We build robot cells to order and need a robot floor track: a powered carriage that takes an industrial robot along a straight line, so that one robot can serve several machines. Our own fitters install it in the customer's dry, dusty hall, through ordinary factory doors and on floors that are never flat. Nobody should have to enter the cell to grease it between monthly services. The control cabinet stands apart.

The robot's foot is 80 to 85 mm high. It takes six M20 bolts, at radii of 300 and 344 mm on three spokes 120 degrees apart, and two 20 mm locating pins at a radius of 322 mm, each midway between two spokes. The robot's lines are 28, 16, 12 and 8 mm thick and must run unbroken to its base.

| Need | Target |
|---|---|
| Volume | 60 a year |
| Payload, robot included | 1,000 kg |
| Robot's emergency stop | 16 kN m at its foot, which tilts 1 mrad at most |
| Usable stroke | at least 3,500 mm |
| Speed, acceleration | 1 m/s, 2 m/s² |
| Duty | a 2 m move every 10 s, two shifts |
| Lost motion along the track | 0.2 mm at most |
| Robot's mounting face | 450 mm above the floor |
| Space swept, without robot | 6,500 x 1,700 mm, 820 mm high |
| Mass | 2,000 kg at most |
| Longest piece carried in | 3,600 mm |
| Floor unevenness taken up | 10 mm up or down |
| Supply | 400 V three-phase, 3 kW drive |
| Bend radius of the robot's lines | at least 150 mm |
| End of travel | stops the loaded carriage from full speed with the drive off |
| Attention | none between monthly services |
| Cost, without robot and cabinet | 22,000 euros |

# The design

## What the robot does to the track

The emergency stop sets the structure. The three bolt pairs lie at a mean radius of 322 mm, so one pair stands 483 mm from the line through the other two. It pushes down with 16 / 0.483 + 9.81 / 3 = 36 kN.

The drive moves 1,000 kg of payload and about 450 kg of carriage. The motor's rotor acts like another 230 kg (0.0023 kg m² at 314 rad/s for 1 m/s). With 0.3 kN allowed for friction, 2 m/s² needs 1,680 x 2 + 300 = 3.7 kN.

## Choosing the layout

| Choice | Taken | Rejected |
|---|---|---|
| Drive | ground helical rack and pinion | A 40 mm ball screw on 4.2 m whirls near 300 rpm; 1 m/s at 40 mm lead needs 1,500. A belt of 2 MN per unit strain gives 0.3 mm over 2 m from friction alone. |
| Bed | welded steel tube | Cast beams with 15 mm walls add about 0.34 t and bring the track to 2.19 t. They also need patterns. |
| Bed length | two bolted sections of 2,800 mm | One 5,600 mm piece does not get in. |
| Motor | lying across, on a right-angle reducer | Upright on the reducer housing, whose top is 595 mm above the floor, a 255 mm motor reaches 850 mm. |
| Carriage | 30 mm plate with two ribs | A plain plate as stiff under the rear foot needs about 51 mm, or 210 kg more. The ribs weigh 14 kg. |

The bed's length adds up as 3,910 mm of stroke, 50 mm to each buffer, 145 mm for each buffer with its standoff, and 1,300 mm of carriage: 5,600 mm.

## A straight seat on a welded bed

Two beams of 152.4 mm square tube stand 700 mm apart between centres, joined by cross tubes at eight stations no more than 800 mm apart. A front foot of the robot lies 279 mm off centre, so one rail takes 36 x (350 + 279) / 700 = 32 kN. At mid-span that bends the beam 0.13 mm.

Tube walls are too thin for rail screws, so solid pads are welded on top. Each section is stress-relieved, and its pads and splice faces are then milled in one holding. The drive-side pad carries both the master rail's shoulder and the rack's ledge, which keeps them parallel.

Each rail run has a long and a short rail. The long ones bridge the splice from opposite ends, so the butts lie 840 mm apart and no two blocks cross one together.

Each foot has two M36 studs. Below the carrying nut there are 16 mm free for lowering.

## Carrying the robot over a covered middle

Six size 45 blocks carry the plate. If one takes the whole 32 kN, it is at 41% of its 77.6 kN rating. A folded trough fills the bed's middle, and its flanges reach out over the rails. The spacers on the blocks are therefore L-shaped, and the flange passes between spacer foot and plate. The ribs run inside the trough, either side of the robot's rear foot.

## Drive with little play

| Item | Needs | Has |
|---|---|---|
| Force at the rack | 3.7 kN | 7 kN peak (25 N m x 10 x 0.9 / 0.0318 m) |
| Root-mean-square force over the 10 s cycle | 1.1 kN | 2.7 kN rated |
| Reducer torque | 225 N m at the motor's peak | 320 N m |
| Pinion speed at 1 m/s | 300 rpm | 3,000 rpm motor through 10:1 |
| Pinion bearing | about 10 kN | 32.5 kN |

The trough blocks access from the middle, so the rack lies outside the rail with its teeth outward. The pinion hangs on a long shaft. The reducer's shrink disc grips the top, and the reducer's bearings take the thrust; one bearing in a quill holds the bottom next to the pinion. A second bearing there would fight the reducer's own.

The pinion is shrunk on, with a key as a safeguard. The drive plate is slotted, and two push screws set the mesh.

## Stopping at the ends

Software stops the carriage 50 mm before the buffers. A switch 210 mm before them holds it to 0.25 m/s, and another at 40 mm has to cut the drive: through the safety relay it must open the amplifier's safe torque-off and the brake's supply. A held key switch on the cabinet has to bridge it, so that the carriage can be driven back out. Neither is in the model yet: its wiring list takes the switch to a PLC input, and must be changed before release. The 16 N m brake gives 16 x 10 / 0.0318 = 5 kN, or 3 m/s², and stops 0.25 m/s in 10 mm plus its delay.

If all that fails, two buffers share 725 J of carriage and payload and 114 J of rotor, about 420 J each against 500 J. Each then pushes the end plate with 18 kN. They are sized for a drive that is off: one that still pushed with 7 kN would use up the 160 J to spare in 23 mm. That is why the switch at 40 mm must go to the safety relay and not to the PLC. At 1 m/s it has 40 ms to cut the drive, which has to be tested.

## Pieces, materials and processes

At 60 a year no tooling pays, so the steelwork is sawn, laser-cut, folded and welded. Milling is kept for seats.

| Pieces | Material | Process and what it asks |
|---|---|---|
| Beams, cross tubes | S235 tube | sawn; vented for stress relief |
| Rail and rack pads | S235 flat | welded on, then milled; stock for distortion |
| End plates, lugs | S355 plate | laser |
| Carriage plate | S235 plate | plasma; ribs welded on, stress-relieved, milled |
| Spacers, riser, drive plate | S235 | milled; the six spacers ground to one height |
| Quill, pinion shaft | C45, 42CrMo4 | turned, seats ground |
| Trough, tray, brackets, guard, cam | S235 sheet | laser and brake; holes clear of bends, or drilled after folding |
| Oil tubes | copper | bent |

Rails, rack, pinion, reducer, servo, buffers, chain, switches and oil pump are bought.

## Oil and cables

A pump with a 2 litre tank feeds a seven-way distributor: six outlets for the blocks and one for a felt pinion that oils the rack.

The energy chain is 180 x 66 mm inside. It carries the motor, encoder and pump cables, which end at a panel on the bed. The robot's four lines pass outside the panel and run unbroken to its base. Combs clamp all of them at both chain ends.

## Assembly and service

1. Set the feet, lower on the two sections, then dowel, bolt and level them.
2. Screw down the rails. Gauge each rack length to the one before, then dowel it.
3. Slide on the blocks; add spacers, trough covers, end plates, switches and carriage plate.
4. Fit felt pinion, oil tubes and pump. Lower in the drive as one unit and set the mesh.
5. Fit guard, cam, tray, chain and cables.

The drive lifts out the same way. The pinion does not slide off its shaft, which is the price of a joint without play.

## Check against the brief

| Target | Verdict |
|---|---|
| 60 a year | met: no dedicated tooling |
| 1,000 kg | met: worst block at 41% of its rating |
| 16 kN m, 1 mrad | not shown: plate and beam give 0.6 mrad (0.2 / 483 + 0.13 / 700), but the lugs, as 84 mm cantilevers, sink about 0.2 mm under 18 kN each. That makes about 1 mrad, before the cross tubes bend. A lug that takes 32 kN alone reaches about 329 of 345 MPa. The lugs need thicker plate or gussets, and the whole bed's tilt has to be worked out, then tested |
| Stroke 3,500 mm | met: 3,910 mm |
| 1 m/s, 2 m/s² | met over the middle 3,590 mm, with 3.7 of 7 kN; the last 160 mm at each end run at 0.25 m/s |
| Duty | met: 1.1 of 2.7 kN |
| Lost motion 0.2 mm | to be tested; 0.10 in the mesh at most and 0.05 from 5 arcmin in the reducer |
| Face at 450 mm, bolts and pins | met: plate top at 450 mm, six M20 holes at 300 and 344 mm, two 20 mm pin holes at 322 mm |
| Space swept | met: under 5,850 mm with the chain's loop, 1,512 mm wide, about 760 mm high at the top of the chain's loop |
| 2,000 kg | met: about 1,850 kg |
| Longest piece 3,600 mm | met: a 3,185 mm rail |
| Floor, 10 mm | met: 16 mm down, more up |
| 400 V, 3 kW | met: the servo is rated 3 kW at 400 V |
| Bend radius 150 mm | met if the lines keep their slack: about 172 mm at the chain's pivots, level with the combs' seats, but under 150 mm if pulled tight against the inner crossbars |
| End of travel | missed; buffers at 420 of 500 J and end plate at 283 of 345 MPa, but 36 kN on 1,680 kg gives 21 m/s², which puts more than 16 kN m on the robot's foot if the payload's centre is over 0.75 m above it. Before release, the length and stiffness of longer, softer buffers have to be worked out, to keep the foot under 16 kN m at the centre's true height, which the robot's maker has to give; their length comes out of the 410 mm of stroke to spare |
| Monthly attention | to be tested: oil use is not known; the seven outlets' doses have to be set and added up against the 2 litre tank first |
| 22,000 euros | not costed; prices of steelwork, bought parts and fitting have to be added up before release. Served by stock tube, laser-cut sheet, bought drive parts and milling only at seats |

Weak spots accepted:
- The chain's loop swings up to 0.2 m past the near end of the bed.
- A robot foot of another height needs other bolts, because the trough's flanges pass 20 mm under the plate.

Not accepted: the present buffers, which stop the carriage too hard for a payload with a high centre. Nor are the lugs, which bend too far, and the wiring of the switches at 40 mm to the PLC. The model still has all three.

Also open is the dust: there are no bellows, and the rack is open except at the pinion, so dust can settle in its oil. The customer still has to say what the dust is; if it is abrasive, the rack needs a cover.

design.py (build123d, millimetres) builds the pieces and their assembly, and ends with product, the parts list, where each made piece names the folder of its shop programs. Its other words: bodies: what moves as one, the first standing still; joins: how the copies of a body hold; joints: a tree, each at 0 in the pose drawn; stops: copies that meet at the end of a range; loops: pins that close a linkage; couples: gears, screws, belts and cables; cables: drawn only; order: each copy with the way it comes from, and how far; show: about six seconds of the product at work; limp: a chain's hinge; carries: the load of its use; yearly: how many are made in a year; spec: the ratings, loads, sizes and flows of such a product; drives: what moves each axis; tools: tool points with their payload; unit: two parts of one bought reducer or screw; tolerances: datums, sizes and fits that matter, by piece. Part 1 of 3:

FILE: design.py
"""Floor track that gives an industrial robot its seventh axis: x across the bed, y along it, z up."""
import math
from itertools import accumulate

from build123d import *


# Plate and sheet, with each sheet's inside bend radius; these, the tubes and the bars are the nearest inch stock
PLATE, FOOT_T = 19.05, 15.88
THIN, MEDIUM, THICK = 3.04, 4.76, 6.35
BEND = {THIN: 4, MEDIUM: 6, THICK: 8}

# Metric screws: pitch, clearance hole, cap head, hexagon key, spanner, nut height
PITCH = {5: 0.8, 6: 1, 8: 1.25, 10: 1.5, 12: 1.75, 16: 2, 20: 2.5}
CLEAR = {5: 5.5, 6: 6.6, 8: 9, 10: 11, 12: 13.5, 16: 17.5}
HEAD = {5: 8.5, 6: 10, 8: 13, 10: 16, 12: 18, 16: 24, 20: 30}
ALLEN = {5: 4, 6: 5, 8: 6, 10: 8, 12: 10, 16: 14, 20: 17}
FLATS = {8: 13, 10: 16, 16: 24, 18: 24, 36: 55}
BOLT_HEAD = {8: 5.3, 16: 10}
NUT = {8: 6.8, 16: 14.8, 36: 31}
COUNTERBORE, COUNTERBORE_DEEP = 20, 13  # for M12 cap heads
DRILL_POINT = 140
LEAD_IN = 0.5

# Bed: two welded sections, spliced at mid-length; drawn without weld beads
SECTION = 2800
BED = 2 * SECTION
RAIL_X = 350
BEAM, BEAM_Z = 152.4, 100
BEAM_WALL = 6.35
SPLICE_T = 17  # faced after welding, square to the rail seats
BEAM_R, BEAM_L = 2 * BEAM_WALL, SECTION - PLATE - SPLICE_T
BEAM_STARTS = [PLATE, SECTION + SPLICE_T]
BEAM_MID, BEAM_TOP, BEAM_SIDE = BEAM_Z + BEAM / 2, BEAM_Z + BEAM, RAIL_X + BEAM / 2
FIRST_STATION, STATION_PITCH = 100, 800
SECTION_STATIONS = [FIRST_STATION + k * STATION_PITCH for k in range(4)]
STATIONS = SECTION_STATIONS + [BED - y for y in reversed(SECTION_STATIONS)]
CROSS_W, CROSS_H, CROSS_WALL, CROSS_TOP = 76.2, 101.6, THICK, 227
CROSS_L = 2 * RAIL_X - BEAM
BEAM_VENT, CROSS_VENT = 20, 6  # in each cap and under each cross tube, open during welding and stress relief
SPLICE_OUT, SPLICE_R = 170, 10
SPLICE_IN, SPLICE_EAR = 140, 44  # inner ear, under the trough
SPLICE_BOLTS = [(128, 42), (128, -42), (-112, 16), (-112, -48)]
SPLICE_DOWEL, SPLICE_DOWEL_D, SPLICE_DOWEL_L = (128, 0), 12, 32
END_W, END_H, END_Z, END_R = 860, 400, 285, 20
END_SCREWS = 100  # side of each square of four
KNOB_Z, KNOB_THREAD, KNOB_TAP, KNOB_FLUTES = 455, 15, 18, 8

# Feet: the foot nut carries the weight, and the short thread in the plate only holds the stud against lifting
# The jam nuts are run down, and sixteen M20 floor anchors are set, on site
FOOT_L, FOOT_W, ANCHOR_X, ANCHOR_D = 1380, 145, 612, 26
LUG_IN, LUG_OUT, LUG_W, LUG_HOLE = 290, 582, 135, 39
STUD_X, STUD_D, STUD_PITCH, STUD_L, STUD_Z = 510, 36, 3, 226, 1
STUD_HEX, STUD_HEX_L = 27, 22  # 31.2 over its corners, so the nuts' 32.75 bore passes it
STUD_CHAMFER, STUD_NECK, STUD_NECK_L = 2, 31.6, 6
STUD_CENTRE, STUD_CENTRE_SINK, STUD_CENTRE_DEEP = 4, 8, 6
STUD_THREAD_L = STUD_L - STUD_HEX_L - STUD_NECK_L
THIN_NUT, SPARE_NUT_Z = 18, 168

# Profile rails, size 45 to ISO 12090-1
RAIL_W, RAIL_H, RAIL_WAIST, RAIL_PITCH, RAIL_HOLES = 45, 38, 33, 105, 52
RAIL_HOLE, RAIL_SINK, RAIL_Z = 14, 17, 285
RAIL_END = 35  # the blocks stay on the rails with the buffers crushed flat
RAIL_BRIDGE = 4 * RAIL_PITCH  # each run's long rail bridges the splice, from opposite ends, so that no two blocks cross a butt at once
RAIL_LENGTHS = {"Rail": SECTION - RAIL_END + RAIL_BRIDGE, "Short rail": SECTION - RAIL_END - RAIL_BRIDGE}
RAIL_SCREW_YS = [SECTION + (k + 0.5 - RAIL_HOLES / 2) * RAIL_PITCH for k in range(RAIL_HOLES)]
PLUG_H = 4
BLOCK_H, BLOCK_GAP, BLOCK_W, BLOCK_BODY, BLOCK_FLANGE = 60, 9.5, 120, 86, 20
BLOCK_L, BLOCK_STEEL, BLOCK_HOLES = 146, 97, (100, 80)
BLOCK_TOP = RAIL_Z + BLOCK_H
PORT_Y, PORT_Z, PORT_DEEP = 66, -33, 6  # oil port in each side of the end caps; those not used stay shut as sold
BLOCK_CAP_SCREWS, BLOCK_CAP_HEAD = [(-32, 19), (32, 19), (0, 48)], (7, 2)
PAD_W, PAD_SEAT = 63.5, RAIL_Z - BEAM_TOP
PAD_THREAD, PAD_GAP = 22, 5  # the pads stop short of the splice faces
PAD_L, PAD_STARTS = SECTION - RAIL_END - PAD_GAP, [RAIL_END, SECTION + PAD_GAP]
RACK_PAD_W, RACK_PAD_H, RUN_OUT_D = 88.9, 38.1, 11

# Right-hand helical rack and left-hand pinion, both ground: 200 of travel a turn; the push screws set the backlash
MODULE, TOOTH_PITCH, TEETH, PRESSURE, BACKLASH = 3, 10, 20, 20, 0.08
HELIX = math.degrees(math.acos(MODULE * math.pi / TOOTH_PITCH))
FLANK = math.atan(math.tan(math.radians(PRESSURE)) / math.cos(math.radians(HELIX)))
PITCH_R = TEETH * TOOTH_PITCH / (2 * math.pi)
RACK, RACK_L, RACK_COUNT, RACK_START = 29, 1000, 5, 300
RACK_BACK, RACK_Z, RACK_HOLE_X, RACK_SINK, RACK_DOWEL_D = -388, 263, 9, 9, 8
RACK_SCREWS = [(k + 0.5) * RACK_L / 8 for k in range(8)]
RACK_STARTS = [RACK_START + k * RACK_L for k in range(RACK_COUNT)]
RACK_DOWEL_Y = RACK_L / 4
PINION_W, ROOT_FILLET, HUB_D, HUB_FILLET, PINION_L = 30, 1, 52, 1.2, 50

# Trough cover, whose flanges shield the rails
TROUGH_X, TROUGH_OUT, TROUGH_TOP, TROUGH_GAP = 257, 368, 400, 1
TROUGH_SCREW_X, TROUGH_SCREW, TROUGH_HOLE = 130, 6, 8
NOTCH_X, NOTCH_L = 338, 155  # room for the buffers

BUFFER_D, BUFFER_L, BUFFER_OFF, BUFFER_X, BUFFER_Z = 105, 100, 45, 400, 422
BUFFER_GROOVES, BUFFER_THREAD, BUFFER_ENGAGED = (26, 50, 74), 12, 14
BUFFER_PLATE_D, BUFFER_PLATE_T, BUFFER_PLATE_Z = 85, 10, 2  # cast in; with nothing behind the buffer, it carries the whole blow to the stud
BUFFER_FACE_D, BUFFER_FACE_T, BUFFER_SKIN = 95, 6, 3  # a second plate under the nose's skin spreads the blow of the carriage's corner over the whole section
BUFFER_PIN_D = 3  # hole in the underside, left by the pin that carries that plate in the mould
BUFFER_HEX_L, BUFFER_FORCE = 10, 18000
STANDOFF_D, STANDOFF_L = 30, BUFFER_OFF - BUFFER_HEX_L

# Carriage
MOUNT_Z, CAR_T, CAR_W, CAR_L, CAR_Y, CAR_R = 450, 30, 864, 1300, 1880, 12
CAR_UNDER, CAR_FRONT = MOUNT_Z - CAR_T, CAR_Y - CAR_L / 2
LOBE_X, LOBE_L = -692, 550
SPACER_L, SPACER_IN, SPACER_POST, SPACER_FOOT = 120, 65, 38, 45
SPACER_LIP = 4  # bears on the block's reference side
POST_SCREWS, POST_THREAD = [(69, -16), (69, 16)], 26  # outer row: with the blocks' screws it holds 4.2 kN m against the 0.9 that pries the post
POST_DOWEL, POST_DOWEL_D, POST_DOWEL_L = (50, 0), 10, 30  # reamed through the plate into the post
POST_DOWEL_DEEP, KNOCK_OUT_D = 17, 8  # the reamer stops far above the block; a smaller hole from below vents the dowel and takes a drift
SPACER_OUT, SPACER_H = CAR_W / 2 - RAIL_X, CAR_UNDER - BLOCK_TOP
BLOCK_YS = [CAR_Y + k * (CAR_L - SPACER_L) / 2 for k in (-1, 0, 1)]
# Two ribs run in the trough, either side of the robot's rear foot, which sinks 0.2 under 36 kN; they are welded on a land that is left raw
CAR_RIB_YS, CAR_RIB_L, CAR_RIB_H, CAR_RIB_T, CAR_RIB_CLIP = (2514, 2410), 490, 120, FOOT_T, 60
LAND_W, LAND_Y, LAND_T = 540, 2380, 4
# The M20 x 110 robot bolts suit a foot 80 to 85 high; another foot takes its height plus 25 to 30, since the trough's flanges pass 20 under the plate
ROBOT_Y, ROBOT_RADII, ROBOT_ANGLES, ROBOT_BOLT_OUT = 2150, (300, 344), (90, 210, 330), 90
ROBOT_HOLES = [(r * math.cos(math.radians(a)), ROBOT_Y + r * math.sin(math.radians(a))) for a in ROBOT_ANGLES for r in ROBOT_RADII]
ROBOT_PIN_D, ROBOT_PIN_R, ROBOT_PIN_ANGLES = 20, 322, (30, 150)  # H7, for the robot's round and diamond locating pins
ROBOT_PINS = [(ROBOT_PIN_R * math.cos(math.radians(a)), ROBOT_Y + ROBOT_PIN_R * math.sin(math.radians(a))) for a in ROBOT_PIN_ANGLES]
ROBOT_CLAMPS, ROBOT_CLAMP_SPAN = [(-640, 1710), (-200, 1760)], 90  # pairs of M8 holes for the saddle clamps of the robot's cable set
EDGE_HOLES = (165, 228)
TRAVEL = [BUFFER_OFF + BUFFER_L - CAR_FRONT, BED - BUFFER_OFF - BUFFER_L - CAR_FRONT - CAR_L]

# Drive plate and riser
DRIVE_X, DRIVE_Y = RACK_BACK - (RACK - MODULE) - PITCH_R, 1500
DRIVE_W, DRIVE_L, DRIVE_T, DRIVE_R = 210, 230, 18, 10
DRIVE_Z = MOUNT_Z + DRIVE_T
DRIVE_SLOTS, DRIVE_SLIDE = (150, 194), 8
DRIVE_OPENING = 112
RISER, RISER_H, RISER_R, RISER_SCREWS, SPIGOT = 160, 51, 8, 136, 130
FIT, FLANGE_FIT = 0.04, 0.08  # play of pilots and spigots, and of the quill's flange in the riser
PUSH_W, PUSH_L, PUSH_H, PUSH_GAP, PUSH_Z = 25.4, 130, 25.4, 12, 10  # sets the mesh
PUSH_YS, PUSH_FIXINGS = (-50, 50), 44
PUSH_X = DRIVE_X - DRIVE_W / 2 - PUSH_GAP - PUSH_W / 2
GUARD_X, GUARD_W, GUARD_REACH, GUARD_H, GUARD_GAP = -505, 130, 84, 164, 14  # pinion guard
GUARD_TAB, GUARD_TAB_W, GUARD_HOLES = 40, 104, [(-24, -35), (-24, 35)]

# Pinion spindle, heights from the top of the drive plate
# The reducer's shrink disc grips the shaft, and its bearings take the thrust; one sealed bearing floats in the quill, next to the pinion
QUILL_D, QUILL_FLANGE, QUILL_END, QUILL_CIRCLE, QUILL_SCREWS = 95, 14, -158, 112, 6
QUILL_BORE, QUILL_SEAT_TOP, SEAT_PLAY = 82, -82, 0.02
BEARING_BORE, BEARING_OD, BEARING_T, BALLS, BALL_D, BEARING_LANDS = 40, 80, 18, 9, 12, (52.6, 67.4)  # 6208
SHAFT_END, SHAFT_WAIST, COLLAR_D, COLLAR_L, SHAFT_GRIP, SHAFT_TAP_DEEP = 32, 39, 50, 8, 60, 20
SHAFT_FIT, SEAT_PRESS, PINION_PRESS = 0.01, 0.01, 0.02  # the bearing's seat is k5; the pinion's is ground to suit its measured bore, and holds the peak torque without the key
PINION_Z = RACK_Z + (RACK - PINION_W) / 2 - DRIVE_Z
SHAFT_BOTTOM, BEARING_Z = PINION_Z + 1, PINION_Z + PINION_L
SEAT_Z, COLLAR_Z, SLEEVE_MOUTH = BEARING_Z + 0.5, BEARING_Z + BEARING_T, 13
SHAFT_TOP = SLEEVE_MOUTH + SHAFT_GRIP
UNDERCUT_R, UNDERCUT_DEEP = 1, 0.3  # where the wheel runs out at the three shoulders
UNDERCUTS = [((SHAFT_END + PINION_PRESS) / 2, SEAT_Z - UNDERCUT_R), ((BEARING_BORE + SEAT_PRESS) / 2, COLLAR_Z - UNDERCUT_R),
             ((SHAFT_END - SHAFT_FIT) / 2, SLEEVE_MOUTH + UNDERCUT_R)]
KEY_W, KEY_H, KEY_DEEP, HUB_KEYWAY, KEYWAY_R, KEYSEAT_R = 10, 8, 5, 3.3, 0.6, 0.762  # DIN 6885 for a 32 shaft, with larger corner radii
KEY_L, KEY_Z = 40, PINION_Z + PINION_L / 2
WASHER_D, WASHER_T, SUNK_HEAD = 44, 7.5, 22.4

# Planetary reducer with a bevel input stage, and the servo with the usual 130 flange
RATIO, REDUCER_Z = 10, DRIVE_Z + RISER_H
REDUCER_FLANGE, REDUCER_H, SPIGOT_H = 24, 76, 8
HEAD_W, HEAD_H, HEAD_BACK, MOTOR_Z, MOTOR_FACE = 104, 104, 160, 648, 94
SLEEVE_D, SLEEVE_TOP = 56, 110
DISC_BORE, DISC_D, DISC_W, DISC_Z, DISC_CIRCLE, DISC_SCREWS = 44, 80, 24, SLEEVE_MOUTH + 3, 61, 7  # shrink disc
MOTOR, MOTOR_L, MOTOR_FLANGE, MOTOR_SPIGOT, MOTOR_CIRCLE = 130, 255, 12, 110, 145
MOTOR_SHAFT, MOTOR_SHAFT_L, ROTOR_D, ROTOR_L = 24, 50, 68, 120
MOTOR_SOCKETS, SOCKET_OUT = [(165, -20), (230, 20)], 88  # power with brake, encoder

# Lubrication
STAND_X, STAND_W, STAND_Y, STAND_TOP, STAND_FOOT = -114, 310, 1280, 735, 46
STAND_SCREWS, STAND_SCREW_OFF = 236, 21
PUMP_X, PUMP_Z, PUMP_SCREWS, PUMP_W, PUMP_D, PUMP_EAR = -134, 697, 196, 244, 112, 4
PUMP_TOP, PUMP_HEAD, PUMP_TANK = -17, 75, 100
PUMP_OUTLET, PUMP_SOCKET, PUMP_FILLER = (48, -67), (-102, 88), (30, 70)
PUMP_Y = STAND_Y + THICK
TUBE_D, FEED_D, TUBE_WALL, TUBE_Z, TUBE_PITCH, TUBE_HOLE = 6.35, 7.938, 0.8, MOUNT_Z + 11, 11, 9
UNION_L, TUBE_IN = 16, 10
DIVIDER_X, DIVIDER_Y, DIVIDER_W, DIVIDER_L, DIVIDER_H, OUTLET_PITCH, OUTLETS = 188, 1355, 54, 130, 22, 16, 7
DIVIDER_SCREWS = [(-17, -30), (-17, 30)]
ELBOW_X, ELBOW_H = 62, 22
OIL_X = RAIL_X + ELBOW_X
OIL_YS = [BLOCK_YS[0] + PORT_Y, BLOCK_YS[1] + PORT_Y, BLOCK_YS[2] - PORT_Y]
FEED_Y, FEED_X = 1242, -335
RETURN_X, RETURN_Y, CROSSING_X = 305, 1445, -298
CLIP_W, CLIP_H, CLIP_XS, CLIP_Y = 12, 17, (-20, -220), 2150

# Rack oiler: a felt pinion, fed through its axle, wipes both flanks; heights from the felt's underside
FELT_TEETH, FELT_PLAY = 18, 0.2
OILER_X, OILER_Y, OILER_Z = RACK_BACK - (RACK - MODULE) - FELT_TEETH * TOOTH_PITCH / (2 * math.pi), 1660, DRIVE_Z + PINION_Z
AXLE_D, AXLE_HEAD, AXLE_SEAT, AXLE_TOP, AXLE_THREAD, AXLE_BORE = 12, (20, 3), 36, 44, 10, 3
OILER_W, OILER_TOE, OILER_WEB, OILER_HEEL, OILER_HOLES = 52, -20, 40, 100, [(-14, 82), (14, 82)]

# Energy chain
LINKS, LINK_PITCH, CHAIN_W, CHAIN_H, CHAIN_X = 29, 95, 220, 86, -700
CHEEK, CHEEK_PLAY, CHEEK_R, HEEL, BAR_W, BAR_T = 10, 0.3, 36, 12, 34, 10
LATCH_IN, LATCH_PITCH, LATCH_D, BAR_SEAM = 16, 18, 5, (7, 1.5, 1)  # at each end of a crossbar; the seam's place, width and depth
LINK_TURN, LINK_STOP = 32, 33
CAMBER, CAMBER_LINKS = 1.0, 8
PIN_D, PIN_BORE, CAP_D, CAP_T, CAP_DISH = 20, 10, 32, 2, (22, 0.8)
CHAIN_END_L, CHAIN_BASE, CHAIN_SCREWS = 124, 9, [(x, y) for x in (-70, 70) for y in (61, 101)]
FIXED_END = (2140, BEAM_TOP + THIN + CHAIN_H / 2)
MOVING_END = (1232, 670)
# Place across the chain and diameter: the track's cables lie inboard, and the robot's pass outside the connector panel
CHAIN_CABLES = {"power": (38, 15), "encoder": (60, 10), "pump": (77, 6)}
ROBOT_LINES = {"motors": (-70, 28), "signals": (-41, 16), "air": (-20, 12), "earth": (-2, 8)}
COMB_GRIP = 0.6  # each seat of the end combs is so much smaller than its cable, and squeezes the jacket
BRACKET_Y, BRACKET_W, BRACKET_WEB, BRACKET_TOE, BRACKET_TIP = 1313, 138, -560, -472, -812
BRACKET_H = MOVING_END[1] - CHAIN_H / 2 - MOUNT_Z
BRACKET_SCREWS = [(-495, BRACKET_Y - 46), (-495, BRACKET_Y + 46)]
FOOT_RIB, SHELF_RIB, RIB_CLIP, RIB_TOE = (72, 115), (195, 100), 12, 8
TRAY_W, TRAY_H, TRAY_START, TRAY_END = 244, 38, 0, 2280
ARM_YS, ARM_REACH = (300, 1250, 2000), TRAY_W / 2 - CHAIN_X - BEAM_SIDE
ARM_TOP, ARM_BOTTOM, ARM_TIP, ARM_FLANGE, ARM_HOLE = -18, -106, -45, 48, 31
ARM_SCREW_ZS, WALL_SCREW = (-36, -88), 6

# Switches and connector panel, all on the drive side
# A slow-down switch holds the carriage to 0.25 m/s, which it reaches from full speed in 150; from there the brake stops it 20 past the limit switch
CAM_Y, CAM_L, CAM_WEB, CAM_TOE, CAM_HEEL, CAM_SCREW_X, CAM_SCREWS = 1620, 200, -550, -512, -612, -592, 100
LIMIT_TRIP, SLOW_TRIP, HOME_Y = 40, 210, 2150  # the trips are measured from the buffers
CAM_REACH = (CAM_Y - CAM_L / 2 + TRAVEL[0], CAM_Y + CAM_L / 2 + TRAVEL[1])
SWITCH_YS = (CAM_REACH[0] + LIMIT_TRIP, CAM_REACH[0] + SLOW_TRIP, HOME_Y, CAM_REACH[1] - SLOW_TRIP, CAM_REACH[1] - LIMIT_TRIP)
SWITCH_X, SWITCH_D, SWITCH_L, SWITCH_FACE, SWITCH_NUT = -530, 18, 70, 285, 4
SWITCH_SHELF, SWITCH_FOOT, SWITCH_W, SWITCH_SCREW_ZS, SWITCH_SLOT = 240, 148, 70, (166, 194), 26
SWITCH_TOE, SWITCH_HOLE, SWITCH_GAP = 24, 18.5, 4
PANEL_Y, PANEL_TOP, PANEL_INNER, PANEL_OUTER, CHAIN_SOCKET_XS = 2400, 335, -570, -686, (-662, -622, -588)
SOCKET_THREADS, SOCKET_PITCH = {"M23": 20, "M12": 16}, 1.5
SWITCH_SOCKET_X, SWITCH_SOCKET_PITCH, SWITCH_SOCKET_Z, EARTH = -667, 30, 208, (2310, 215)
CABLE_Z, SIGNAL_D, CABLE_CLIP_YS = 124, 6, (800, 1150, 1550, 1950, 2650, 2950, 3300, 3620, 3950, 4280)
CABLE_CLIP_R, CABLE_CLIP_ARM, CABLE_CLIP_T = SIGNAL_D / 2 + 1.2, 12, 2.5
PUMP_CLIPS = [(-520, 1645, 90), (PUMP_X + PUMP_SOCKET[0], 1620, 0)]  # on the carriage: x, y and turn

LOW, HIGH = (Align.CENTER, Align.CENTER, Align.MIN), (Align.CENTER, Align.CENTER, Align.MAX)
# Turns that point a piece's +z to the front, back, left, right or floor
FRONT, BACK, LEFT, RIGHT, DOWN = Rot(90, 0, 0), Rot(-90, 0, 0), Rot(0, -90, 0), Rot(0, 90, 0), Rot(180, 0, 0)
ABOUT = Rot(0, 0, 180)


def grid(across, along):
    return [(i * across / 2, j * along / 2) for i in (-1, 1) for j in (-1, 1)]


def circle_of(diameter, count, start=0):
    angles = [math.radians(start + k * 360 / count) for k in range(count)]
    return [(diameter / 2 * math.cos(a), diameter / 2 * math.sin(a)) for a in angles]


def half_section(points):
    """A profile of (radius, height) points, to be revolved about z."""
    with BuildSketch(Plane.XZ) as profile:
        Polygon(*points, align=None)
    return profile.sketch


def hexagon(flats, z=0):
    with BuildSketch(Plane.XY.offset(z)) as outline:
        RegularPolygon(flats / 2, 6, major_radius=False)
    return outline.sketch


def bent_section(points, t, plane):
    """The section of sheet t thick, bent along a centre line."""
    with BuildSketch(plane) as section:
        with BuildLine():
            FilletPolyline(*points, radius=BEND[t] + t / 2)
        trace(line_width=t)
    return section.sketch


def tap_drill(d, pitch=None):
    return round(d - (pitch or PITCH[d]) + 0.01, 1)


def drill_point(d):
    return d / 2 / math.tan(math.radians(DRILL_POINT / 2))


def blind_hole(d, depth):
    """A blind hole from z = 0 down, with the drill's point."""
    with BuildPart() as hole:
        revolve(half_section([(0, 0), (d / 2, 0), (d / 2, -depth), (0, -depth - drill_point(d))]), Axis.Z)
    return hole.part


def blind_thread(d, depth):
    """A blind tapped hole from z = 0 down, with the core hole three pitches deeper."""
    core, drilled, point = tap_drill(d) / 2, depth + 3 * PITCH[d], drill_point(tap_drill(d))
    with BuildPart() as hole:
        revolve(half_section([(0, 0), (d / 2, 0), (d / 2, -depth), (core, -depth), (core, -drilled), (0, -drilled - point)]), Axis.Z)
    return hole.part


# ---------------------------------------------------------------- standard parts

def make_cap_screw(d, length):
    with BuildPart() as screw:
        r, head = d / 2, HEAD[d] / 2
        revolve(half_section([(0, -length), (r - LEAD_IN, -length), (r, LEAD_IN - length), (r, 0), (head, 0), (head, 0.9 * d), (head - 0.1 * d, d), (0, d)]), Axis.Z)
        extrude(hexagon(ALLEN[d], d), -0.55 * d, mode=Mode.SUBTRACT)
    return screw.part


def make_button_screw(d, length):
    crown, rim = (0.36 * d, 0.55 * d), (0.875 * d, 0.085 * d)
    with BuildPart() as screw:
        with BuildSketch(Plane.XZ):
            with BuildLine():
                Polyline(crown, (0, crown[1]), (0, -length), (d / 2, -length), (d / 2, 0), (rim[0], 0), rim)
                RadiusArc(crown, rim, rim[0])
            make_face()
        revolve(axis=Axis.Z)
        extrude(hexagon(0.61 * d, crown[1]), -d / 3, mode=Mode.SUBTRACT)
    return screw.part


def make_sunk_screw():
    with BuildPart() as screw:
        revolve(half_section([(0, 0), (SUNK_HEAD / 2, 0), (5, 5 - SUNK_HEAD / 2), (5, -25), (0, -25)]), Axis.Z)
        extrude(hexagon(6), -4.4, mode=Mode.SUBTRACT)
    return screw.part


def make_nut(d, height, bore=True):
    r, corner = FLATS[d] / 2, FLATS[d] * 0.58
    bevel = (corner - r) * 0.6
    with BuildPart() as nut:
        extrude(hexagon(FLATS[d]), height)
        revolve(half_section([(0, 0), (r * 0.98, 0), (corner, bevel), (corner, height - bevel), (r * 0.98, height), (0, height)]), Axis.Z, mode=Mode.INTERSECT)
        if bore:
            Hole(d / 2)
    return nut.part


def make_lock_nut():
    """M8, with a nylon insert."""
    with BuildPart() as nut:
        add(make_nut(8, NUT[8], bore=False))
        with Locations((0, 0, NUT[8])):
            Cone(6.1, 5.2, 2.4, align=LOW)
        Hole(4)
    return nut.part


def make_hexagon_bolt(d, length):
    with BuildPart() as bolt:
        add(make_nut(d, BOLT_HEAD[d], bore=False))
        Cylinder(d / 2, length, align=HIGH)
    return bolt.part


def make_ring(bore, outside, height):
    with BuildPart() as ring:
        Cylinder(outside / 2, height, align=LOW)
        Hole(bore / 2)
    return ring.part


def make_dowel(d, length):
    with BuildPart() as pin:
        Cylinder(d / 2, length, align=LOW)
        chamfer(pin.edges().filter_by(GeomType.CIRCLE), d / 10)
    return pin.part


def make_key(length):
    with BuildPart() as key:
        with BuildSketch():
            SlotOverall(length, KEY_W)
        extrude(amount=KEY_H)
        chamfer(key.edges().group_by(Axis.Z)[0] + key.edges().group_by(Axis.Z)[-1], KEYWAY_R)
    return key.part


# ---------------------------------------------------------------- bed

def beam_taps(section):
    """(y, z, thread) in the outer wall of a drive-side beam: arms, panel, switches, earth, clips"""
    start = BEAM_STARTS[section]
    taps = [(y + ARM_HOLE, BEAM_TOP + z, WALL_SCREW) for y in (*ARM_YS, PANEL_Y) for z in ARM_SCREW_ZS]
    taps += [(y, z, WALL_SCREW) for y in SWITCH_YS for z in SWITCH_SCREW_ZS] + [(*EARTH, WALL_SCREW)]
    taps += [(y, CABLE_Z + CABLE_CLIP_ARM, 5) for y in CABLE_CLIP_YS]
    return sorted((y - start, z - BEAM_MID, d) for y, z, d in taps if 0 < y - start < BEAM_L)


def rack_pad_holes(start, offsets):
    """Where the rack's holes at these offsets fall on the pad that begins at start."""
    x = RACK_BACK - RACK_HOLE_X + RAIL_X
    return [(x, y + k - start) for y in RACK_STARTS for k in offsets if 0 < y + k - start < PAD_L]


def rail_screws(start, length):
    """Where the rail screws fall on a rail or pad that begins at start."""
    return [y - start for y in RAIL_SCREW_YS if 0 < y - start < length]


def beam_run_outs(section):
    """(x, y) of the holes in a drive-side beam's top that tap and reamer run into under the rack pad"""
    start = PAD_STARTS[section]
    return [(x, y + start - BEAM_STARTS[section]) for x, y in rack_pad_holes(start, [*RACK_SCREWS, RACK_DOWEL_Y])]


def make_beam(taps=(), run_outs=()):
    with BuildPart() as beam:
        with BuildSketch(Plane.XZ):
            RectangleRounded(BEAM, BEAM, BEAM_R)
            RectangleRounded(BEAM - 2 * BEAM_WALL, BEAM - 2 * BEAM_WALL, BEAM_R - BEAM_WALL, mode=Mode.SUBTRACT)
        extrude(amount=-BEAM_L)
        for y, z, d in taps:
            with Locations(Pos(-BEAM / 2, y, z) * LEFT):
                Hole(d / 2, 2 * BEAM_WALL)
        for x, y in run_outs:
            with Locations((x, y, BEAM / 2)):
                Hole(RUN_OUT_D / 2, 2 * BEAM_WALL)
    return beam.part


def make_front_drive_beam():
    return make_beam(beam_taps(0), beam_run_outs(0))


def make_rear_drive_beam():
    return make_beam(beam_taps(1), beam_run_outs(1))


def make_cross_tube():
    with BuildPart() as tube:
        with BuildSketch(Plane.YZ):
            RectangleRounded(CROSS_W, CROSS_H, 2 * CROSS_WALL)
            RectangleRounded(CROSS_W - 2 * CROSS_WALL, CROSS_H - 2 * CROSS_WALL, CROSS_WALL, mode=Mode.SUBTRACT)
        extrude(amount=CROSS_L / 2, both=True)
        with Locations((-TROUGH_SCREW_X, 0, CROSS_H / 2), (TROUGH_SCREW_X, 0, CROSS_H / 2)):
            Hole(TROUGH_SCREW / 2, 2 * CROSS_WALL)
        with Locations(Pos(0, 0, -CROSS_H / 2) * DOWN):
            Hole(CROSS_VENT / 2, 2 * CROSS_WALL)
    return tube.part


def make_beam_cap():
    with BuildPart() as cap:
        with BuildSketch():
            RectangleRounded(BEAM, BEAM, BEAM_R)
        extrude(amount=PLATE)
        with Locations(*grid(END_SCREWS, END_SCREWS)):
            Hole(8)
        Hole(BEAM_VENT / 2)
    return cap.part


def splice_outline():
    half = BEAM / 2
    with BuildSketch() as outline:
        Polygon((-SPLICE_IN, -half), (SPLICE_OUT, -half), (SPLICE_OUT, half), (-half, half), (-half, SPLICE_EAR), (-SPLICE_IN, SPLICE_EAR), align=None)
        fillet(outline.vertices(), SPLICE_R)
    return outline.sketch


def make_splice_flange():
    with BuildPart() as flange:
        extrude(splice_outline(), SPLICE_T)
        with Locations(*SPLICE_BOLTS):
            Hole(CLEAR[16] / 2)
        with Locations(SPLICE_DOWEL):
            Hole(SPLICE_DOWEL_D / 2)
    return flange.part


def make_lug():
    with BuildPart() as lug:
        with BuildSketch():
            with Locations(((LUG_IN + LUG_OUT) / 2 - STUD_X, 0)):
                RectangleRounded(LUG_OUT - LUG_IN, LUG_W, 3)
            Circle(LUG_HOLE / 2, mode=Mode.SUBTRACT)
        extrude(amount=PLATE)
    return lug.part


def make_rail_pad():
    with BuildPart() as pad:
        Box(PAD_W, PAD_L, PAD_SEAT, align=(Align.CENTER, Align.MIN, Align.MIN))
        with Locations(*[(0, y, PAD_SEAT) for y in rail_screws(RAIL_END, PAD_L)]):
            add(blind_thread(12, PAD_THREAD), mode=Mode.SUBTRACT)
    return pad.part


def make_rack_pad(start):
    """Seat and shoulder of the master rail, and a ledge outside it for the rack."""
    inner, outer, back, ledge = PAD_W / 2, PAD_W / 2 - RACK_PAD_W, RACK_BACK + RAIL_X, RACK_Z - BEAM_TOP
    with BuildPart() as pad:
        with BuildSketch(Plane.XZ):
            Polygon((outer, 0), (inner, 0), (inner, RACK_PAD_H), (RAIL_W / 2, RACK_PAD_H), (RAIL_W / 2, PAD_SEAT), (back, PAD_SEAT), (back, ledge), (outer, ledge), align=None)
        extrude(amount=-PAD_L)
        with Locations(*[(0, y, PAD_SEAT) for y in rail_screws(start, PAD_L)]):
            add(blind_thread(12, PAD_THREAD), mode=Mode.SUBTRACT)
        with Locations(*rack_pad_holes(start, RACK_SCREWS)):
            Hole(4)
        with Locations(*rack_pad_holes(start, [RACK_DOWEL_Y])):
            Hole(RACK_DOWEL_D / 2)
    return pad.part


def make_front_rack_pad():
    return make_rack_pad(PAD_STARTS[0])


def make_rear_rack_pad():
    return make_rack_pad(PAD_STARTS[1])


END_HOLES = [(side * RAIL_X + x, BEAM_MID - END_Z + y) for side in (-1, 1) for x, y in grid(END_SCREWS, END_SCREWS)]
BUFFER_HOLES = [(side * BUFFER_X, BUFFER_Z - END_Z) for side in (-1, 1)]


def end_plate_outline():
    with BuildSketch() as outline:
        Rectangle(END_W, END_H)
        fillet(outline.vertices().group_by(Axis.Y)[0], 3)
        fillet(outline.vertices().group_by(Axis.Y)[-1], END_R)
    return outline.sketch


def make_end_plate():
    with BuildPart() as plate:
        extrude(end_plate_outline(), PLATE)
        with Locations(*END_HOLES):
            Hole(CLEAR[16] / 2)
        with Locations(*BUFFER_HOLES):
            Hole(BUFFER_THREAD / 2)
        with Locations(Pos(END_W / 2, KNOB_Z - END_Z, PLATE / 2) * RIGHT):
            add(blind_thread(10, KNOB_TAP), mode=Mode.SUBTRACT)
    return plate.part


def make_knob():
    with BuildPart() as knob:
        revolve(half_section([(0, -KNOB_THREAD), (5, -KNOB_THREAD), (5, 0), (20, 0), (20, 45), (32, 66), (32, 88), (27, 93), (0, 93)]), Axis.Z)
        with Locations(*[(x, y, 50) for x, y in circle_of(70, KNOB_FLUTES)]):
            Cylinder(7, 50, align=LOW, mode=Mode.SUBTRACT)
    return knob.part


def make_foot_plate():
    with BuildPart() as foot:
        with BuildSketch():
            RectangleRounded(FOOT_L, FOOT_W, 3)
        extrude(amount=FOOT_T)
        with Locations((-ANCHOR_X, 0), (ANCHOR_X, 0)):  # for M20 floor anchors
            Hole(ANCHOR_D / 2)
        with Locations((-STUD_X, 0), (STUD_X, 0)):
            Hole(STUD_D / 2)
    return foot.part


def make_levelling_stud():
    r, neck, top = STUD_D / 2, STUD_NECK / 2, STUD_L - STUD_HEX_L
    with BuildPart() as stud:
        revolve(half_section([(0, 0), (r - STUD_CHAMFER, 0), (r, STUD_CHAMFER), (r, STUD_THREAD_L), (neck, STUD_THREAD_L), (neck, top), (0, top)]), Axis.Z)
        extrude(hexagon(STUD_HEX, top), STUD_HEX_L)
        with Locations((0, 0, STUD_L)):
            CounterSinkHole(STUD_CENTRE / 2, STUD_CENTRE_SINK / 2, STUD_CENTRE_DEEP, 90)
    return stud.part


def make_buffer():
    r = BUFFER_D / 2
    with BuildPart() as buffer:
        Cylinder(r, BUFFER_L, align=LOW)
        fillet(buffer.edges().filter_by(GeomType.CIRCLE), 6)
        with Locations(*[(0, 0, z) for z in BUFFER_GROOVES]):
            Torus(r + 1.5, 4, mode=Mode.SUBTRACT)
        with Locations(Pos(0, 0, BUFFER_L - BUFFER_SKIN - BUFFER_FACE_T / 2) * FRONT):
            Cylinder(BUFFER_PIN_D / 2, r, align=LOW, mode=Mode.SUBTRACT)
        add([make_buffer_stud(), make_buffer_face_plate()], mode=Mode.SUBTRACT)
    return buffer.part


def make_buffer_face_plate():
    with BuildPart() as plate:
        with Locations((0, 0, BUFFER_L - BUFFER_SKIN)):
            Cylinder(BUFFER_FACE_D / 2, BUFFER_FACE_T, align=HIGH)
    return plate.part


def make_buffer_stud():
    with BuildPart() as stud:
        with Locations((0, 0, BUFFER_PLATE_Z)):
            Cylinder(BUFFER_PLATE_D / 2, BUFFER_PLATE_T, align=LOW)
            Cylinder(FLATS[16] / 2, BUFFER_PLATE_Z, align=HIGH)
        Cylinder(BUFFER_THREAD / 2, BUFFER_OFF + BUFFER_ENGAGED, align=HIGH)
        extrude(hexagon(FLATS[16]), -BUFFER_HEX_L)
    return stud.part


def make_buffer_standoff():
    """Clamped between buffer and end plate, it keeps a blow from bending the stud."""
    with BuildPart() as standoff:
        Cylinder(STANDOFF_D / 2, STANDOFF_L, align=LOW)
        chamfer(standoff.edges().filter_by(GeomType.CIRCLE).sort_by(Axis.Z)[-1], 1)
        Hole(CLEAR[BUFFER_THREAD] / 2)
    return standoff.part


TROUGH_FLANGE_Z = TROUGH_TOP - CROSS_TOP - THIN / 2
TROUGH_LINE = [(side * x, z) for side in (-1, 1) for x, z in [(TROUGH_OUT, TROUGH_FLANGE_Z), (TROUGH_X, TROUGH_FLANGE_Z), (TROUGH_X, THIN / 2)][::-side]]
TROUGH_HOLES = [(side * TROUGH_SCREW_X, y) for y in SECTION_STATIONS for side in (-1, 1)]


def make_trough_cover():
    with BuildPart() as trough:
        extrude(bent_section(TROUGH_LINE, THIN, Plane.XZ.offset(-TROUGH_GAP)), SECTION - 2 * TROUGH_GAP, dir=(0, 1, 0))
        with Locations(*TROUGH_HOLES):
            Hole(TROUGH_HOLE / 2)
        with BuildSketch():
            with Locations((-TROUGH_OUT, 0), (TROUGH_OUT, 0)):
                RectangleRounded(2 * (TROUGH_OUT - NOTCH_X), 2 * NOTCH_L, 10)
        extrude(amount=TROUGH_TOP, mode=Mode.SUBTRACT)
    return trough.part


# ---------------------------------------------------------------- guides and rack

def rail_section(play=0.0):
    w, waist, h = RAIL_W / 2 + play, RAIL_WAIST / 2 + play, RAIL_H
    side = [(w - 1, -play), (w, 1 - play), (w, 0.3 * h), (waist, 0.46 * h), (waist, 0.64 * h), (w, 0.78 * h), (w, 0.86 * h + play), (w - 5, h + play)]
    with BuildSketch(Plane.XZ) as section:
        Polygon(*side, *[(-x, z) for x, z in reversed(side)], align=None)
    return section.sketch


def make_rail(length):
    """Along y from its outer end to the butt."""
    with BuildPart() as rail:
        extrude(rail_section(), length, dir=(0, 1, 0))
        with Locations(*[(0, y, RAIL_H) for y in rail_screws(RAIL_END, length)]):
            CounterBoreHole(RAIL_HOLE / 2, COUNTERBORE / 2, RAIL_SINK, RAIL_H)
    return rail.part


def make_rail_plug():
    with BuildPart() as plug:
        Cylinder(COUNTERBORE / 2, PLUG_H, align=HIGH)
    return plug.part


def make_block():
    with BuildPart() as block:
        with Locations((0, 0, BLOCK_H)):
            Box(BLOCK_BODY, BLOCK_STEEL, BLOCK_H - BLOCK_GAP, align=HIGH)
            Box(BLOCK_W, BLOCK_STEEL, BLOCK_FLANGE, align=HIGH)
            chamfer(block.edges().filter_by(Axis.Y).group_by(Axis.Z)[-1], 1)
            with Locations(*grid(*BLOCK_HOLES)):
                Hole(6, BLOCK_FLANGE)
        extrude(rail_section(0.04), BLOCK_L, both=True, mode=Mode.SUBTRACT)
        with Locations(*[turn * Pos(x, BLOCK_L / 2, z) * BACK for turn in (Pos(), ABOUT) for x, z in BLOCK_CAP_SCREWS]):  # screws of the end caps
            Cylinder(BLOCK_CAP_HEAD[0] / 2, BLOCK_CAP_HEAD[1], align=HIGH)
            Cylinder(1.5, (BLOCK_L - BLOCK_STEEL) / 2, align=HIGH)
    return block.part


def make_block_cap():
    """Ball return and wiper at one end of a block."""
    length = (BLOCK_L - BLOCK_STEEL) / 2
    with BuildPart() as cap:
        with Locations((0, BLOCK_STEEL / 2, BLOCK_GAP)):
            Box(BLOCK_BODY, length, BLOCK_H - BLOCK_GAP - 2, align=(Align.CENTER, Align.MIN, Align.MIN))
        chamfer(cap.edges().filter_by(Axis.Y).group_by(Axis.Z)[-1], 4)
        extrude(rail_section(0.15), BLOCK_L, both=True, mode=Mode.SUBTRACT)
        with Locations(Pos(BLOCK_BODY / 2, PORT_Y, BLOCK_H + PORT_Z) * RIGHT, Pos(-BLOCK_BODY / 2, PORT_Y, BLOCK_H + PORT_Z) * LEFT):
            CounterBoreHole(1, 3, PORT_DEEP, BLOCK_BODY / 2)
        with Locations(*[Pos(x, BLOCK_L / 2, z) * BACK for x, z in BLOCK_CAP_SCREWS]):
            CounterBoreHole(1.5, BLOCK_CAP_HEAD[0] / 2, BLOCK_CAP_HEAD[1], length)
    return cap.part


def make_rack():
    slope, tip, root = math.tan(FLANK), -RACK, 2.25 * MODULE - RACK
    wide, narrow = TOOTH_PITCH / 4 + MODULE * slope, TOOTH_PITCH / 4 - 1.25 * MODULE * slope  # half a gap at the tips and at the root
    tooth = [(root, narrow), (tip, wide), (tip, TOOTH_PITCH - wide), (root, TOOTH_PITCH - narrow)]
    teeth = [(x, y + k * TOOTH_PITCH) for k in range(RACK_L // TOOTH_PITCH) for x, y in tooth]
    lean = math.radians(HELIX)
    with BuildPart() as rack:
        with BuildSketch(Pos(0, RACK / 2 * math.tan(lean))):
            Polygon((0, 0), (0, RACK_L), (root, RACK_L), *reversed(teeth), (root, 0), align=None)
        extrude(amount=RACK / math.cos(lean), dir=(0, -math.sin(lean), math.cos(lean)))
        with Locations(*[(-RACK_HOLE_X, y, RACK) for y in RACK_SCREWS]):
            CounterBoreHole(CLEAR[8] / 2, 7.5, RACK_SINK, RACK)
        with Locations((-RACK_HOLE_X, RACK_DOWEL_Y)):
            Hole(RACK_DOWEL_D / 2)
    return rack.part


# ---------------------------------------------------------------- carriage

def spacer_outline(inner=-SPACER_IN):
    with BuildSketch() as outline:
        with Locations((inner, 0)):
            Rectangle(SPACER_OUT - inner, SPACER_L, align=(Align.MIN, Align.CENTER))
        fillet(outline.vertices().group_by(Axis.X)[-1], CAR_R)
    return outline.sketch


def make_spacer():
    """L-shaped, so that the trough's flange passes between block and plate."""
    with BuildPart() as spacer:
        extrude(spacer_outline(), SPACER_FOOT)
        extrude(spacer_outline(SPACER_POST), SPACER_H)
        extrude(spacer_outline(BLOCK_W / 2), -SPACER_LIP)
        with Locations(*grid(*BLOCK_HOLES)):
            Hole(CLEAR[12] / 2)
        with Locations(*[(x, y, SPACER_FOOT) for x, y in grid(*BLOCK_HOLES) if x < 0]):
            Hole(COUNTERBORE / 2, COUNTERBORE_DEEP)
        with Locations(*[(x, y, SPACER_H) for x, y in POST_SCREWS]):
            add(blind_thread(12, POST_THREAD), mode=Mode.SUBTRACT)
        with Locations((*POST_DOWEL, SPACER_H)):
            add(blind_hole(POST_DOWEL_D, POST_DOWEL_DEEP), mode=Mode.SUBTRACT)
            Hole(KNOCK_OUT_D / 2)
    return spacer.part


def outlet_y(k):
    return DIVIDER_Y + (k - OUTLETS // 2) * OUTLET_PITCH


def oil_tube(k, *corners):
    """Centre line from the distributor's outlet k over the plate, and down at the last corner."""
    *over, (x, y, z) = corners
    return [(DIVIDER_X + DIVIDER_W / 2 + UNION_L - TUBE_IN, outlet_y(k), TUBE_Z), *[(*p, TUBE_Z) for p in (*over, (x, y))], (x, y, z)]


def cross_tube_line(k, x, *corners):
    """The four tubes that turn back and cross to the drive side, side by side."""
    step = (OUTLETS - 1 - k) * TUBE_PITCH
    return oil_tube(k, (RETURN_X + step, outlet_y(k)), (RETURN_X + step, RETURN_Y + step), (x, RETURN_Y + step), *corners)


OILER_SEAT = OILER_Z + AXLE_TOP + UNION_L - TUBE_IN
ELBOW_SEAT = BLOCK_TOP + PORT_Z + ELBOW_H - TUBE_IN
PUMP_PORT = (PUMP_X - PUMP_W / 2, PUMP_Y + PUMP_OUTLET[0], PUMP_Z + PUMP_OUTLET[1])
TUBES = {
    "Front right oil tube": oil_tube(0, (OIL_X, outlet_y(0)), (OIL_X, OIL_YS[0], ELBOW_SEAT)),
    "Middle right oil tube": oil_tube(1, (OIL_X - TUBE_PITCH, outlet_y(1)), (OIL_X, OIL_YS[1], ELBOW_SEAT)),
    "Rear right oil tube": oil_tube(2, (OIL_X - 2.5 * TUBE_PITCH, outlet_y(2)), (OIL_X, OIL_YS[2], ELBOW_SEAT)),
    "Rear left oil tube": cross_tube_line(3, CROSSING_X, (CROSSING_X, OILER_Y + 4 * TUBE_PITCH), (2 * TUBE_PITCH - OIL_X, OILER_Y + 4 * TUBE_PITCH), (-OIL_X, OIL_YS[2], ELBOW_SEAT)),
    "Middle left oil tube": cross_tube_line(4, CROSSING_X - TUBE_PITCH, (CROSSING_X - TUBE_PITCH, OILER_Y + 3 * TUBE_PITCH), (-OIL_X, OILER_Y + 3 * TUBE_PITCH), (-OIL_X, OIL_YS[1], ELBOW_SEAT)),
    "Rack oil tube": cross_tube_line(5, CROSSING_X - 2 * TUBE_PITCH, (CROSSING_X - 2 * TUBE_PITCH, OILER_Y), (OILER_X, OILER_Y, OILER_SEAT)),
    "Front left oil tube": cross_tube_line(6, CROSSING_X, (CROSSING_X, OIL_YS[0]), (-OIL_X, OIL_YS[0], ELBOW_SEAT)),
    "Feed tube": [(PUMP_PORT[0] - UNION_L + TUBE_IN, *PUMP_PORT[1:]), (FEED_X + 25, *PUMP_PORT[1:]), (FEED_X, PUMP_PORT[1], TUBE_Z), (FEED_X, FEED_Y, TUBE_Z),
                  (DIVIDER_X, FEED_Y, TUBE_Z), (DIVIDER_X, DIVIDER_Y - DIVIDER_L / 2 - UNION_L + TUBE_IN, TUBE_Z)],
}


def tube_size(name):
    """Diameter and centre-line bend radius."""
    d = FEED_D if name == "Feed tube" else TUBE_D
    return d, 2 * d


def clip_on(name):
    """The place of a single clip on the long last run of a tube, its +x outboard."""
    (x0, y0, _), (x1, y1, _) = TUBES[name][-3:-1]
    slant = math.degrees(math.atan2(x0 - x1, y1 - y0))
    return Pos(x0 + (x1 - x0) * (CLIP_Y - y0) / (y1 - y0), CLIP_Y, MOUNT_Z) * Rot(0, 0, slant + (180 if x0 < 0 else 0))


SINGLE_CLIPS = [clip_on("Rear right oil tube") * ABOUT, clip_on("Rear left oil tube") * ABOUT]
WIDE_CLIPS = [Pos(x, RETURN_Y + 3 * TUBE_PITCH, MOUNT_Z) * Rot(0, 0, -90) for x in CLIP_XS]
TUBE_CLIP_SCREWS = [place * Pos(-TUBE_PITCH, 0, CLIP_H) for place in WIDE_CLIPS + SINGLE_CLIPS]
PUMP_CLIP_PLACES = [Pos(x, y, MOUNT_Z) * Rot(0, 0, turn) for x, y, turn in PUMP_CLIPS]
PUMP_CLIP_SCREWS = [place * Pos(CABLE_CLIP_ARM, 0, CABLE_CLIP_T) for place in PUMP_CLIP_PLACES]


def on_plate(points):
    return [(x, y - CAR_Y) for x, y in points]


def over_posts(points):
    return on_plate((side * (RAIL_X + x), y0 + y) for side in (1, -1) for y0 in BLOCK_YS for x, y in points)


# Holes of the carriage plate, from its middle
CAR_SCREWS, CAR_POST_SCREWS = over_posts([(x, y) for x, y in grid(*BLOCK_HOLES) if x > 0]), over_posts(POST_SCREWS)
CAR_REAMED = {POST_DOWEL_D: over_posts([POST_DOWEL]), ROBOT_PIN_D: on_plate(ROBOT_PINS)}
CAR_TUBE_HOLES = on_plate(line[-1][:2] for name, line in TUBES.items() if name != "Feed tube")
DRIVE_SCREWS = [(DRIVE_X + x, DRIVE_Y + y) for x, y in grid(*DRIVE_SLOTS)]
PUSH_BLOCK_SCREWS = [(PUSH_X, DRIVE_Y + side * PUSH_FIXINGS / 2) for side in (-1, 1)]
STAND_FIXINGS = [(STAND_X + side * STAND_SCREWS / 2, STAND_Y - STAND_SCREW_OFF) for side in (-1, 1)]
CAM_FIXINGS = [(CAM_SCREW_X, CAM_Y + side * CAM_SCREWS / 2) for side in (-1, 1)]
GUARD_FIXINGS = [(GUARD_X + x, DRIVE_Y + y) for x, y in GUARD_HOLES]
DIVIDER_FIXINGS = [(DIVIDER_X + x, DIVIDER_Y + y) for x, y in DIVIDER_SCREWS]
OILER_FIXINGS = [(OILER_X + x, OILER_Y + y) for x, y in OILER_HOLES]
CLAMP_FIXINGS = [(x, y + side * ROBOT_CLAMP_SPAN / 2) for x, y in ROBOT_CLAMPS for side in (-1, 1)]
CAR_THROUGH_TAPS = {20: on_plate(ROBOT_HOLES), 12: on_plate(DRIVE_SCREWS + BRACKET_SCREWS),
                    8: on_plate(PUSH_BLOCK_SCREWS + STAND_FIXINGS + CAM_FIXINGS + GUARD_FIXINGS + OILER_FIXINGS + CLAMP_FIXINGS)}

CAR_BLIND_TAPS = {5: on_plate(DIVIDER_FIXINGS + [(p.position.X, p.position.Y) for p in TUBE_CLIP_SCREWS + PUMP_CLIP_SCREWS])}
CAR_BLIND_DEEP, EDGE_DEEP = 12, 16


def carriage_outline():
    w, half = CAR_W / 2, CAR_L / 2
    with BuildSketch() as outline:
        Polygon((LOBE_X, -half), (w, -half), (w, half), (-w, half), (-w, LOBE_L - half), (LOBE_X, LOBE_L - half), align=None)
        fillet(outline.vertices(), CAR_R)
    return outline.sketch


def make_carriage_plate():
    with BuildPart() as plate:
        extrude(carriage_outline(), -CAR_T)
        with Locations((0, CAR_L / 2, -CAR_T)):
            Box(LAND_W, CAR_FRONT + CAR_L - LAND_Y, LAND_T, align=(Align.CENTER, Align.MAX, Align.MAX))
        with Locations(*CAR_SCREWS, *CAR_POST_SCREWS):
            CounterBoreHole(CLEAR[12] / 2, COUNTERBORE / 2, COUNTERBORE_DEEP, CAR_T)
        with Locations(*CAR_TUBE_HOLES):
            Hole(TUBE_HOLE / 2)
        with Locations((DRIVE_X, DRIVE_Y - CAR_Y)):
            Hole(DRIVE_OPENING / 2)
        for d, points in (*CAR_THROUGH_TAPS.items(), *CAR_REAMED.items()):
            with Locations(*points):
                Hole(d / 2)
        for d, points in CAR_BLIND_TAPS.items():
            with Locations(*points):
                add(blind_thread(d, CAR_BLIND_DEEP), mode=Mode.SUBTRACT)
        with Locations(*[Pos(x, -CAR_L / 2, -CAR_T / 2) * FRONT for x in EDGE_HOLES]):
            add(blind_thread(8, EDGE_DEEP), mode=Mode.SUBTRACT)
    return plate.part


def make_carriage_rib():
    with BuildPart() as rib:
        with BuildSketch() as outline:
            Rectangle(CAR_RIB_L, CAR_RIB_H, align=(Align.CENTER, Align.MAX))
            chamfer(outline.vertices().group_by(Axis.Y)[0], CAR_RIB_CLIP)
        extrude(amount=CAR_RIB_T)
    return rib.part


# ---------------------------------------------------------------- drive

def drive_outline():
    with BuildSketch() as outline:
        RectangleRounded(DRIVE_W, DRIVE_L, DRIVE_R)
    return outline.sketch


def make_drive_plate():
    with BuildPart() as plate:
        with BuildSketch():
            add(drive_outline())
            with Locations(*grid(*DRIVE_SLOTS)):
                SlotCenterToCenter(DRIVE_SLIDE, CLEAR[12], mode=Mode.SUBTRACT)
        extrude(amount=-DRIVE_T)
        CounterSinkHole(QUILL_D / 2, QUILL_D / 2 + LEAD_IN, counter_sink_angle=90)
        with Locations(*circle_of(QUILL_CIRCLE, QUILL_SCREWS)):
            Hole(4)
        with Locations(*grid(RISER_SCREWS, RISER_SCREWS)):
            Hole(5)
    return plate.part


def riser_outline():
    with BuildSketch() as outline:
        RectangleRounded(RISER, RISER, RISER_R)
    return outline.sketch


def make_riser():
    """One bore centres the quill's flange and the reducer's spigot."""
    with BuildPart() as riser:
        extrude(riser_outline(), RISER_H)
        Hole(SPIGOT / 2)
        chamfer(riser.edges().filter_by(GeomType.CIRCLE).filter_by(lambda e: e.radius > RISER_R + 1), LEAD_IN)
        with Locations(*grid(RISER_SCREWS, RISER_SCREWS)):
            Hole(CLEAR[10] / 2)
    return riser.part


def quill_profile(stock=0.0):
    """Outside and inside, each from the bottom up, with stock left on the bearing's seat."""
    body, flange, seat, bore, c = (QUILL_D - FIT) / 2, (SPIGOT - FLANGE_FIT) / 2, (BEARING_OD + SEAT_PLAY) / 2 - stock, QUILL_BORE / 2, 1
    outside = [(body - c, QUILL_END), (body, QUILL_END + c), (body, 0), (flange - LEAD_IN, 0), (flange, LEAD_IN), (flange, QUILL_FLANGE - c), (flange - c, QUILL_FLANGE)]
    inside = [(seat + c + stock, QUILL_END), (seat, QUILL_END + c + stock), (seat, QUILL_SEAT_TOP - 4 * stock), (bore, QUILL_SEAT_TOP + 4 * c), (bore, QUILL_FLANGE - c), (bore + c, QUILL_FLANGE)]
    return outside, inside


def make_quill():
    outside, inside = quill_profile()
    with BuildPart() as quill:
        revolve(half_section(outside + inside[::-1]), Axis.Z)
        with Locations(*circle_of(QUILL_CIRCLE, QUILL_SCREWS)):
            Hole(CLEAR[8] / 2)
    return quill.part


def shaft_profile(stock=0.0):
    """From the pinion's end up: pinion seat, bearing seat, collar, waist, reducer end; with stock left on what is ground."""
    hub, seat, end = (r + stock for r, _ in UNDERCUTS)
    collar, waist, c, fill = COLLAR_D / 2, SHAFT_WAIST / 2, 1, UNDERCUT_R - UNDERCUT_DEEP - stock
    return [(hub - c - stock, SHAFT_BOTTOM), (hub, SHAFT_BOTTOM + c + stock), (hub, SEAT_Z - fill), (hub + fill, SEAT_Z),
            (seat - c - stock, SEAT_Z), (seat, SEAT_Z + c + stock), (seat, COLLAR_Z - fill), (seat + fill, COLLAR_Z),
            (collar - c, COLLAR_Z), (collar, COLLAR_Z + c), (collar, COLLAR_Z + COLLAR_L), (waist, COLLAR_Z + 3 * COLLAR_L),
            (waist, SLEEVE_MOUTH - LEAD_IN), (waist - LEAD_IN, SLEEVE_MOUTH), (end + fill, SLEEVE_MOUTH), (end, SLEEVE_MOUTH + fill),
            (end, SHAFT_TOP - c - stock), (end - c - stock, SHAFT_TOP)]


def make_pinion_shaft():
    with BuildPart() as shaft:
        with BuildSketch(Plane.XZ):
            Polygon((0, SHAFT_BOTTOM), *shaft_profile(), (0, SHAFT_TOP), align=None)
            with Locations(*[(r + UNDERCUT_R - UNDERCUT_DEEP, z) for r, z in UNDERCUTS]):
                Circle(UNDERCUT_R, mode=Mode.SUBTRACT)
        revolve(axis=Axis.Z)
        with BuildSketch(Plane.YZ.offset(SHAFT_END / 2 - KEY_DEEP)):
            with Locations((0, KEY_Z)):
                SlotOverall(KEY_L, KEY_W, rotation=90)
        extrude(amount=KEY_H, mode=Mode.SUBTRACT)
        fillet([edge for floor in shaft.faces().filter_by(Axis.X) for edge in floor.edges()], KEYSEAT_R)
        with Locations(Pos(0, 0, SHAFT_BOTTOM) * DOWN):
            add(blind_thread(10, SHAFT_TAP_DEEP), mode=Mode.SUBTRACT)
    return shaft.part


def keyed_bore():
    with BuildSketch() as bore:
        Circle(SHAFT_END / 2)
        RectangleRounded(SHAFT_END / 2 + HUB_KEYWAY, KEY_W, KEYWAY_R, align=(Align.MIN, Align.CENTER))
    return bore.sketch


def helical_wheel(count, backlash):
    """Left-hand involute teeth; one of them points along +x at half height."""
    pitch_r = count * TOOTH_PITCH / (2 * math.pi)
    base, tip, root = pitch_r * math.cos(FLANK), pitch_r + MODULE, pitch_r - 1.25 * MODULE
    twist = -math.degrees(PINION_W * math.tan(math.radians(HELIX)) / pitch_r)

    def half_tooth(r):
        roll = math.acos(min(base / r, 1))
        return math.degrees((TOOTH_PITCH / 2 - backlash) / (2 * pitch_r) + math.tan(FLANK) - FLANK - math.tan(roll) + roll)

    def at(r, angle):
        return Vector(r, 0).rotate(Axis.Z, angle)

    foot = half_tooth(base) + math.degrees(ROOT_FILLET / root)
    radii = [base + (tip - base) * (k / 5) ** 1.5 for k in range(6)]
    with BuildSketch() as teeth:
        with BuildLine():
            for k in range(count):
                a, step = k * 360 / count - twist / 2, 360 / count
                for side in (-1, 1):
                    TangentArc(at(base, a + side * half_tooth(base)), at(root, a + side * foot), tangent=at(-1, a + side * half_tooth(base)))
                    Spline(*[at(r, a + side * half_tooth(r)) for r in radii])
                ThreePointArc(at(tip, a - half_tooth(tip)), at(tip, a), at(tip, a + half_tooth(tip)))
                ThreePointArc(at(root, a + foot), at(root, a + step / 2), at(root, a + step - foot))
        make_face()
    return Solid.extrude_linear_with_rotation(teeth.face(), (0, 0, 0), (0, 0, PINION_W), twist)


def make_pinion():
    with BuildPart() as pinion:
        add(helical_wheel(TEETH, BACKLASH))
        with Locations((0, 0, PINION_W)):
            Cylinder(HUB_D / 2, PINION_L - PINION_W, align=LOW)
        fillet(pinion.edges().filter_by(lambda e: e.is_closed).sort_by(Axis.Z)[0], HUB_FILLET)
        extrude(keyed_bore(), PINION_L, mode=Mode.SUBTRACT)
        with Locations((0, 0, PINION_L)):
            CounterSinkHole(SHAFT_END / 2, SHAFT_END / 2 + 1, 2, 90)
    return pinion.part


def make_end_washer():
    with BuildPart() as washer:
        Cylinder(WASHER_D / 2, WASHER_T, align=HIGH)
        chamfer(washer.edges().filter_by(GeomType.CIRCLE).sort_by(Axis.Z)[-1], 1)
        CounterSinkHole(CLEAR[10] / 2, SUNK_HEAD / 2, counter_sink_angle=90)
    return washer.part


BALL_CIRCLE = (BEARING_BORE + BEARING_OD) / 2
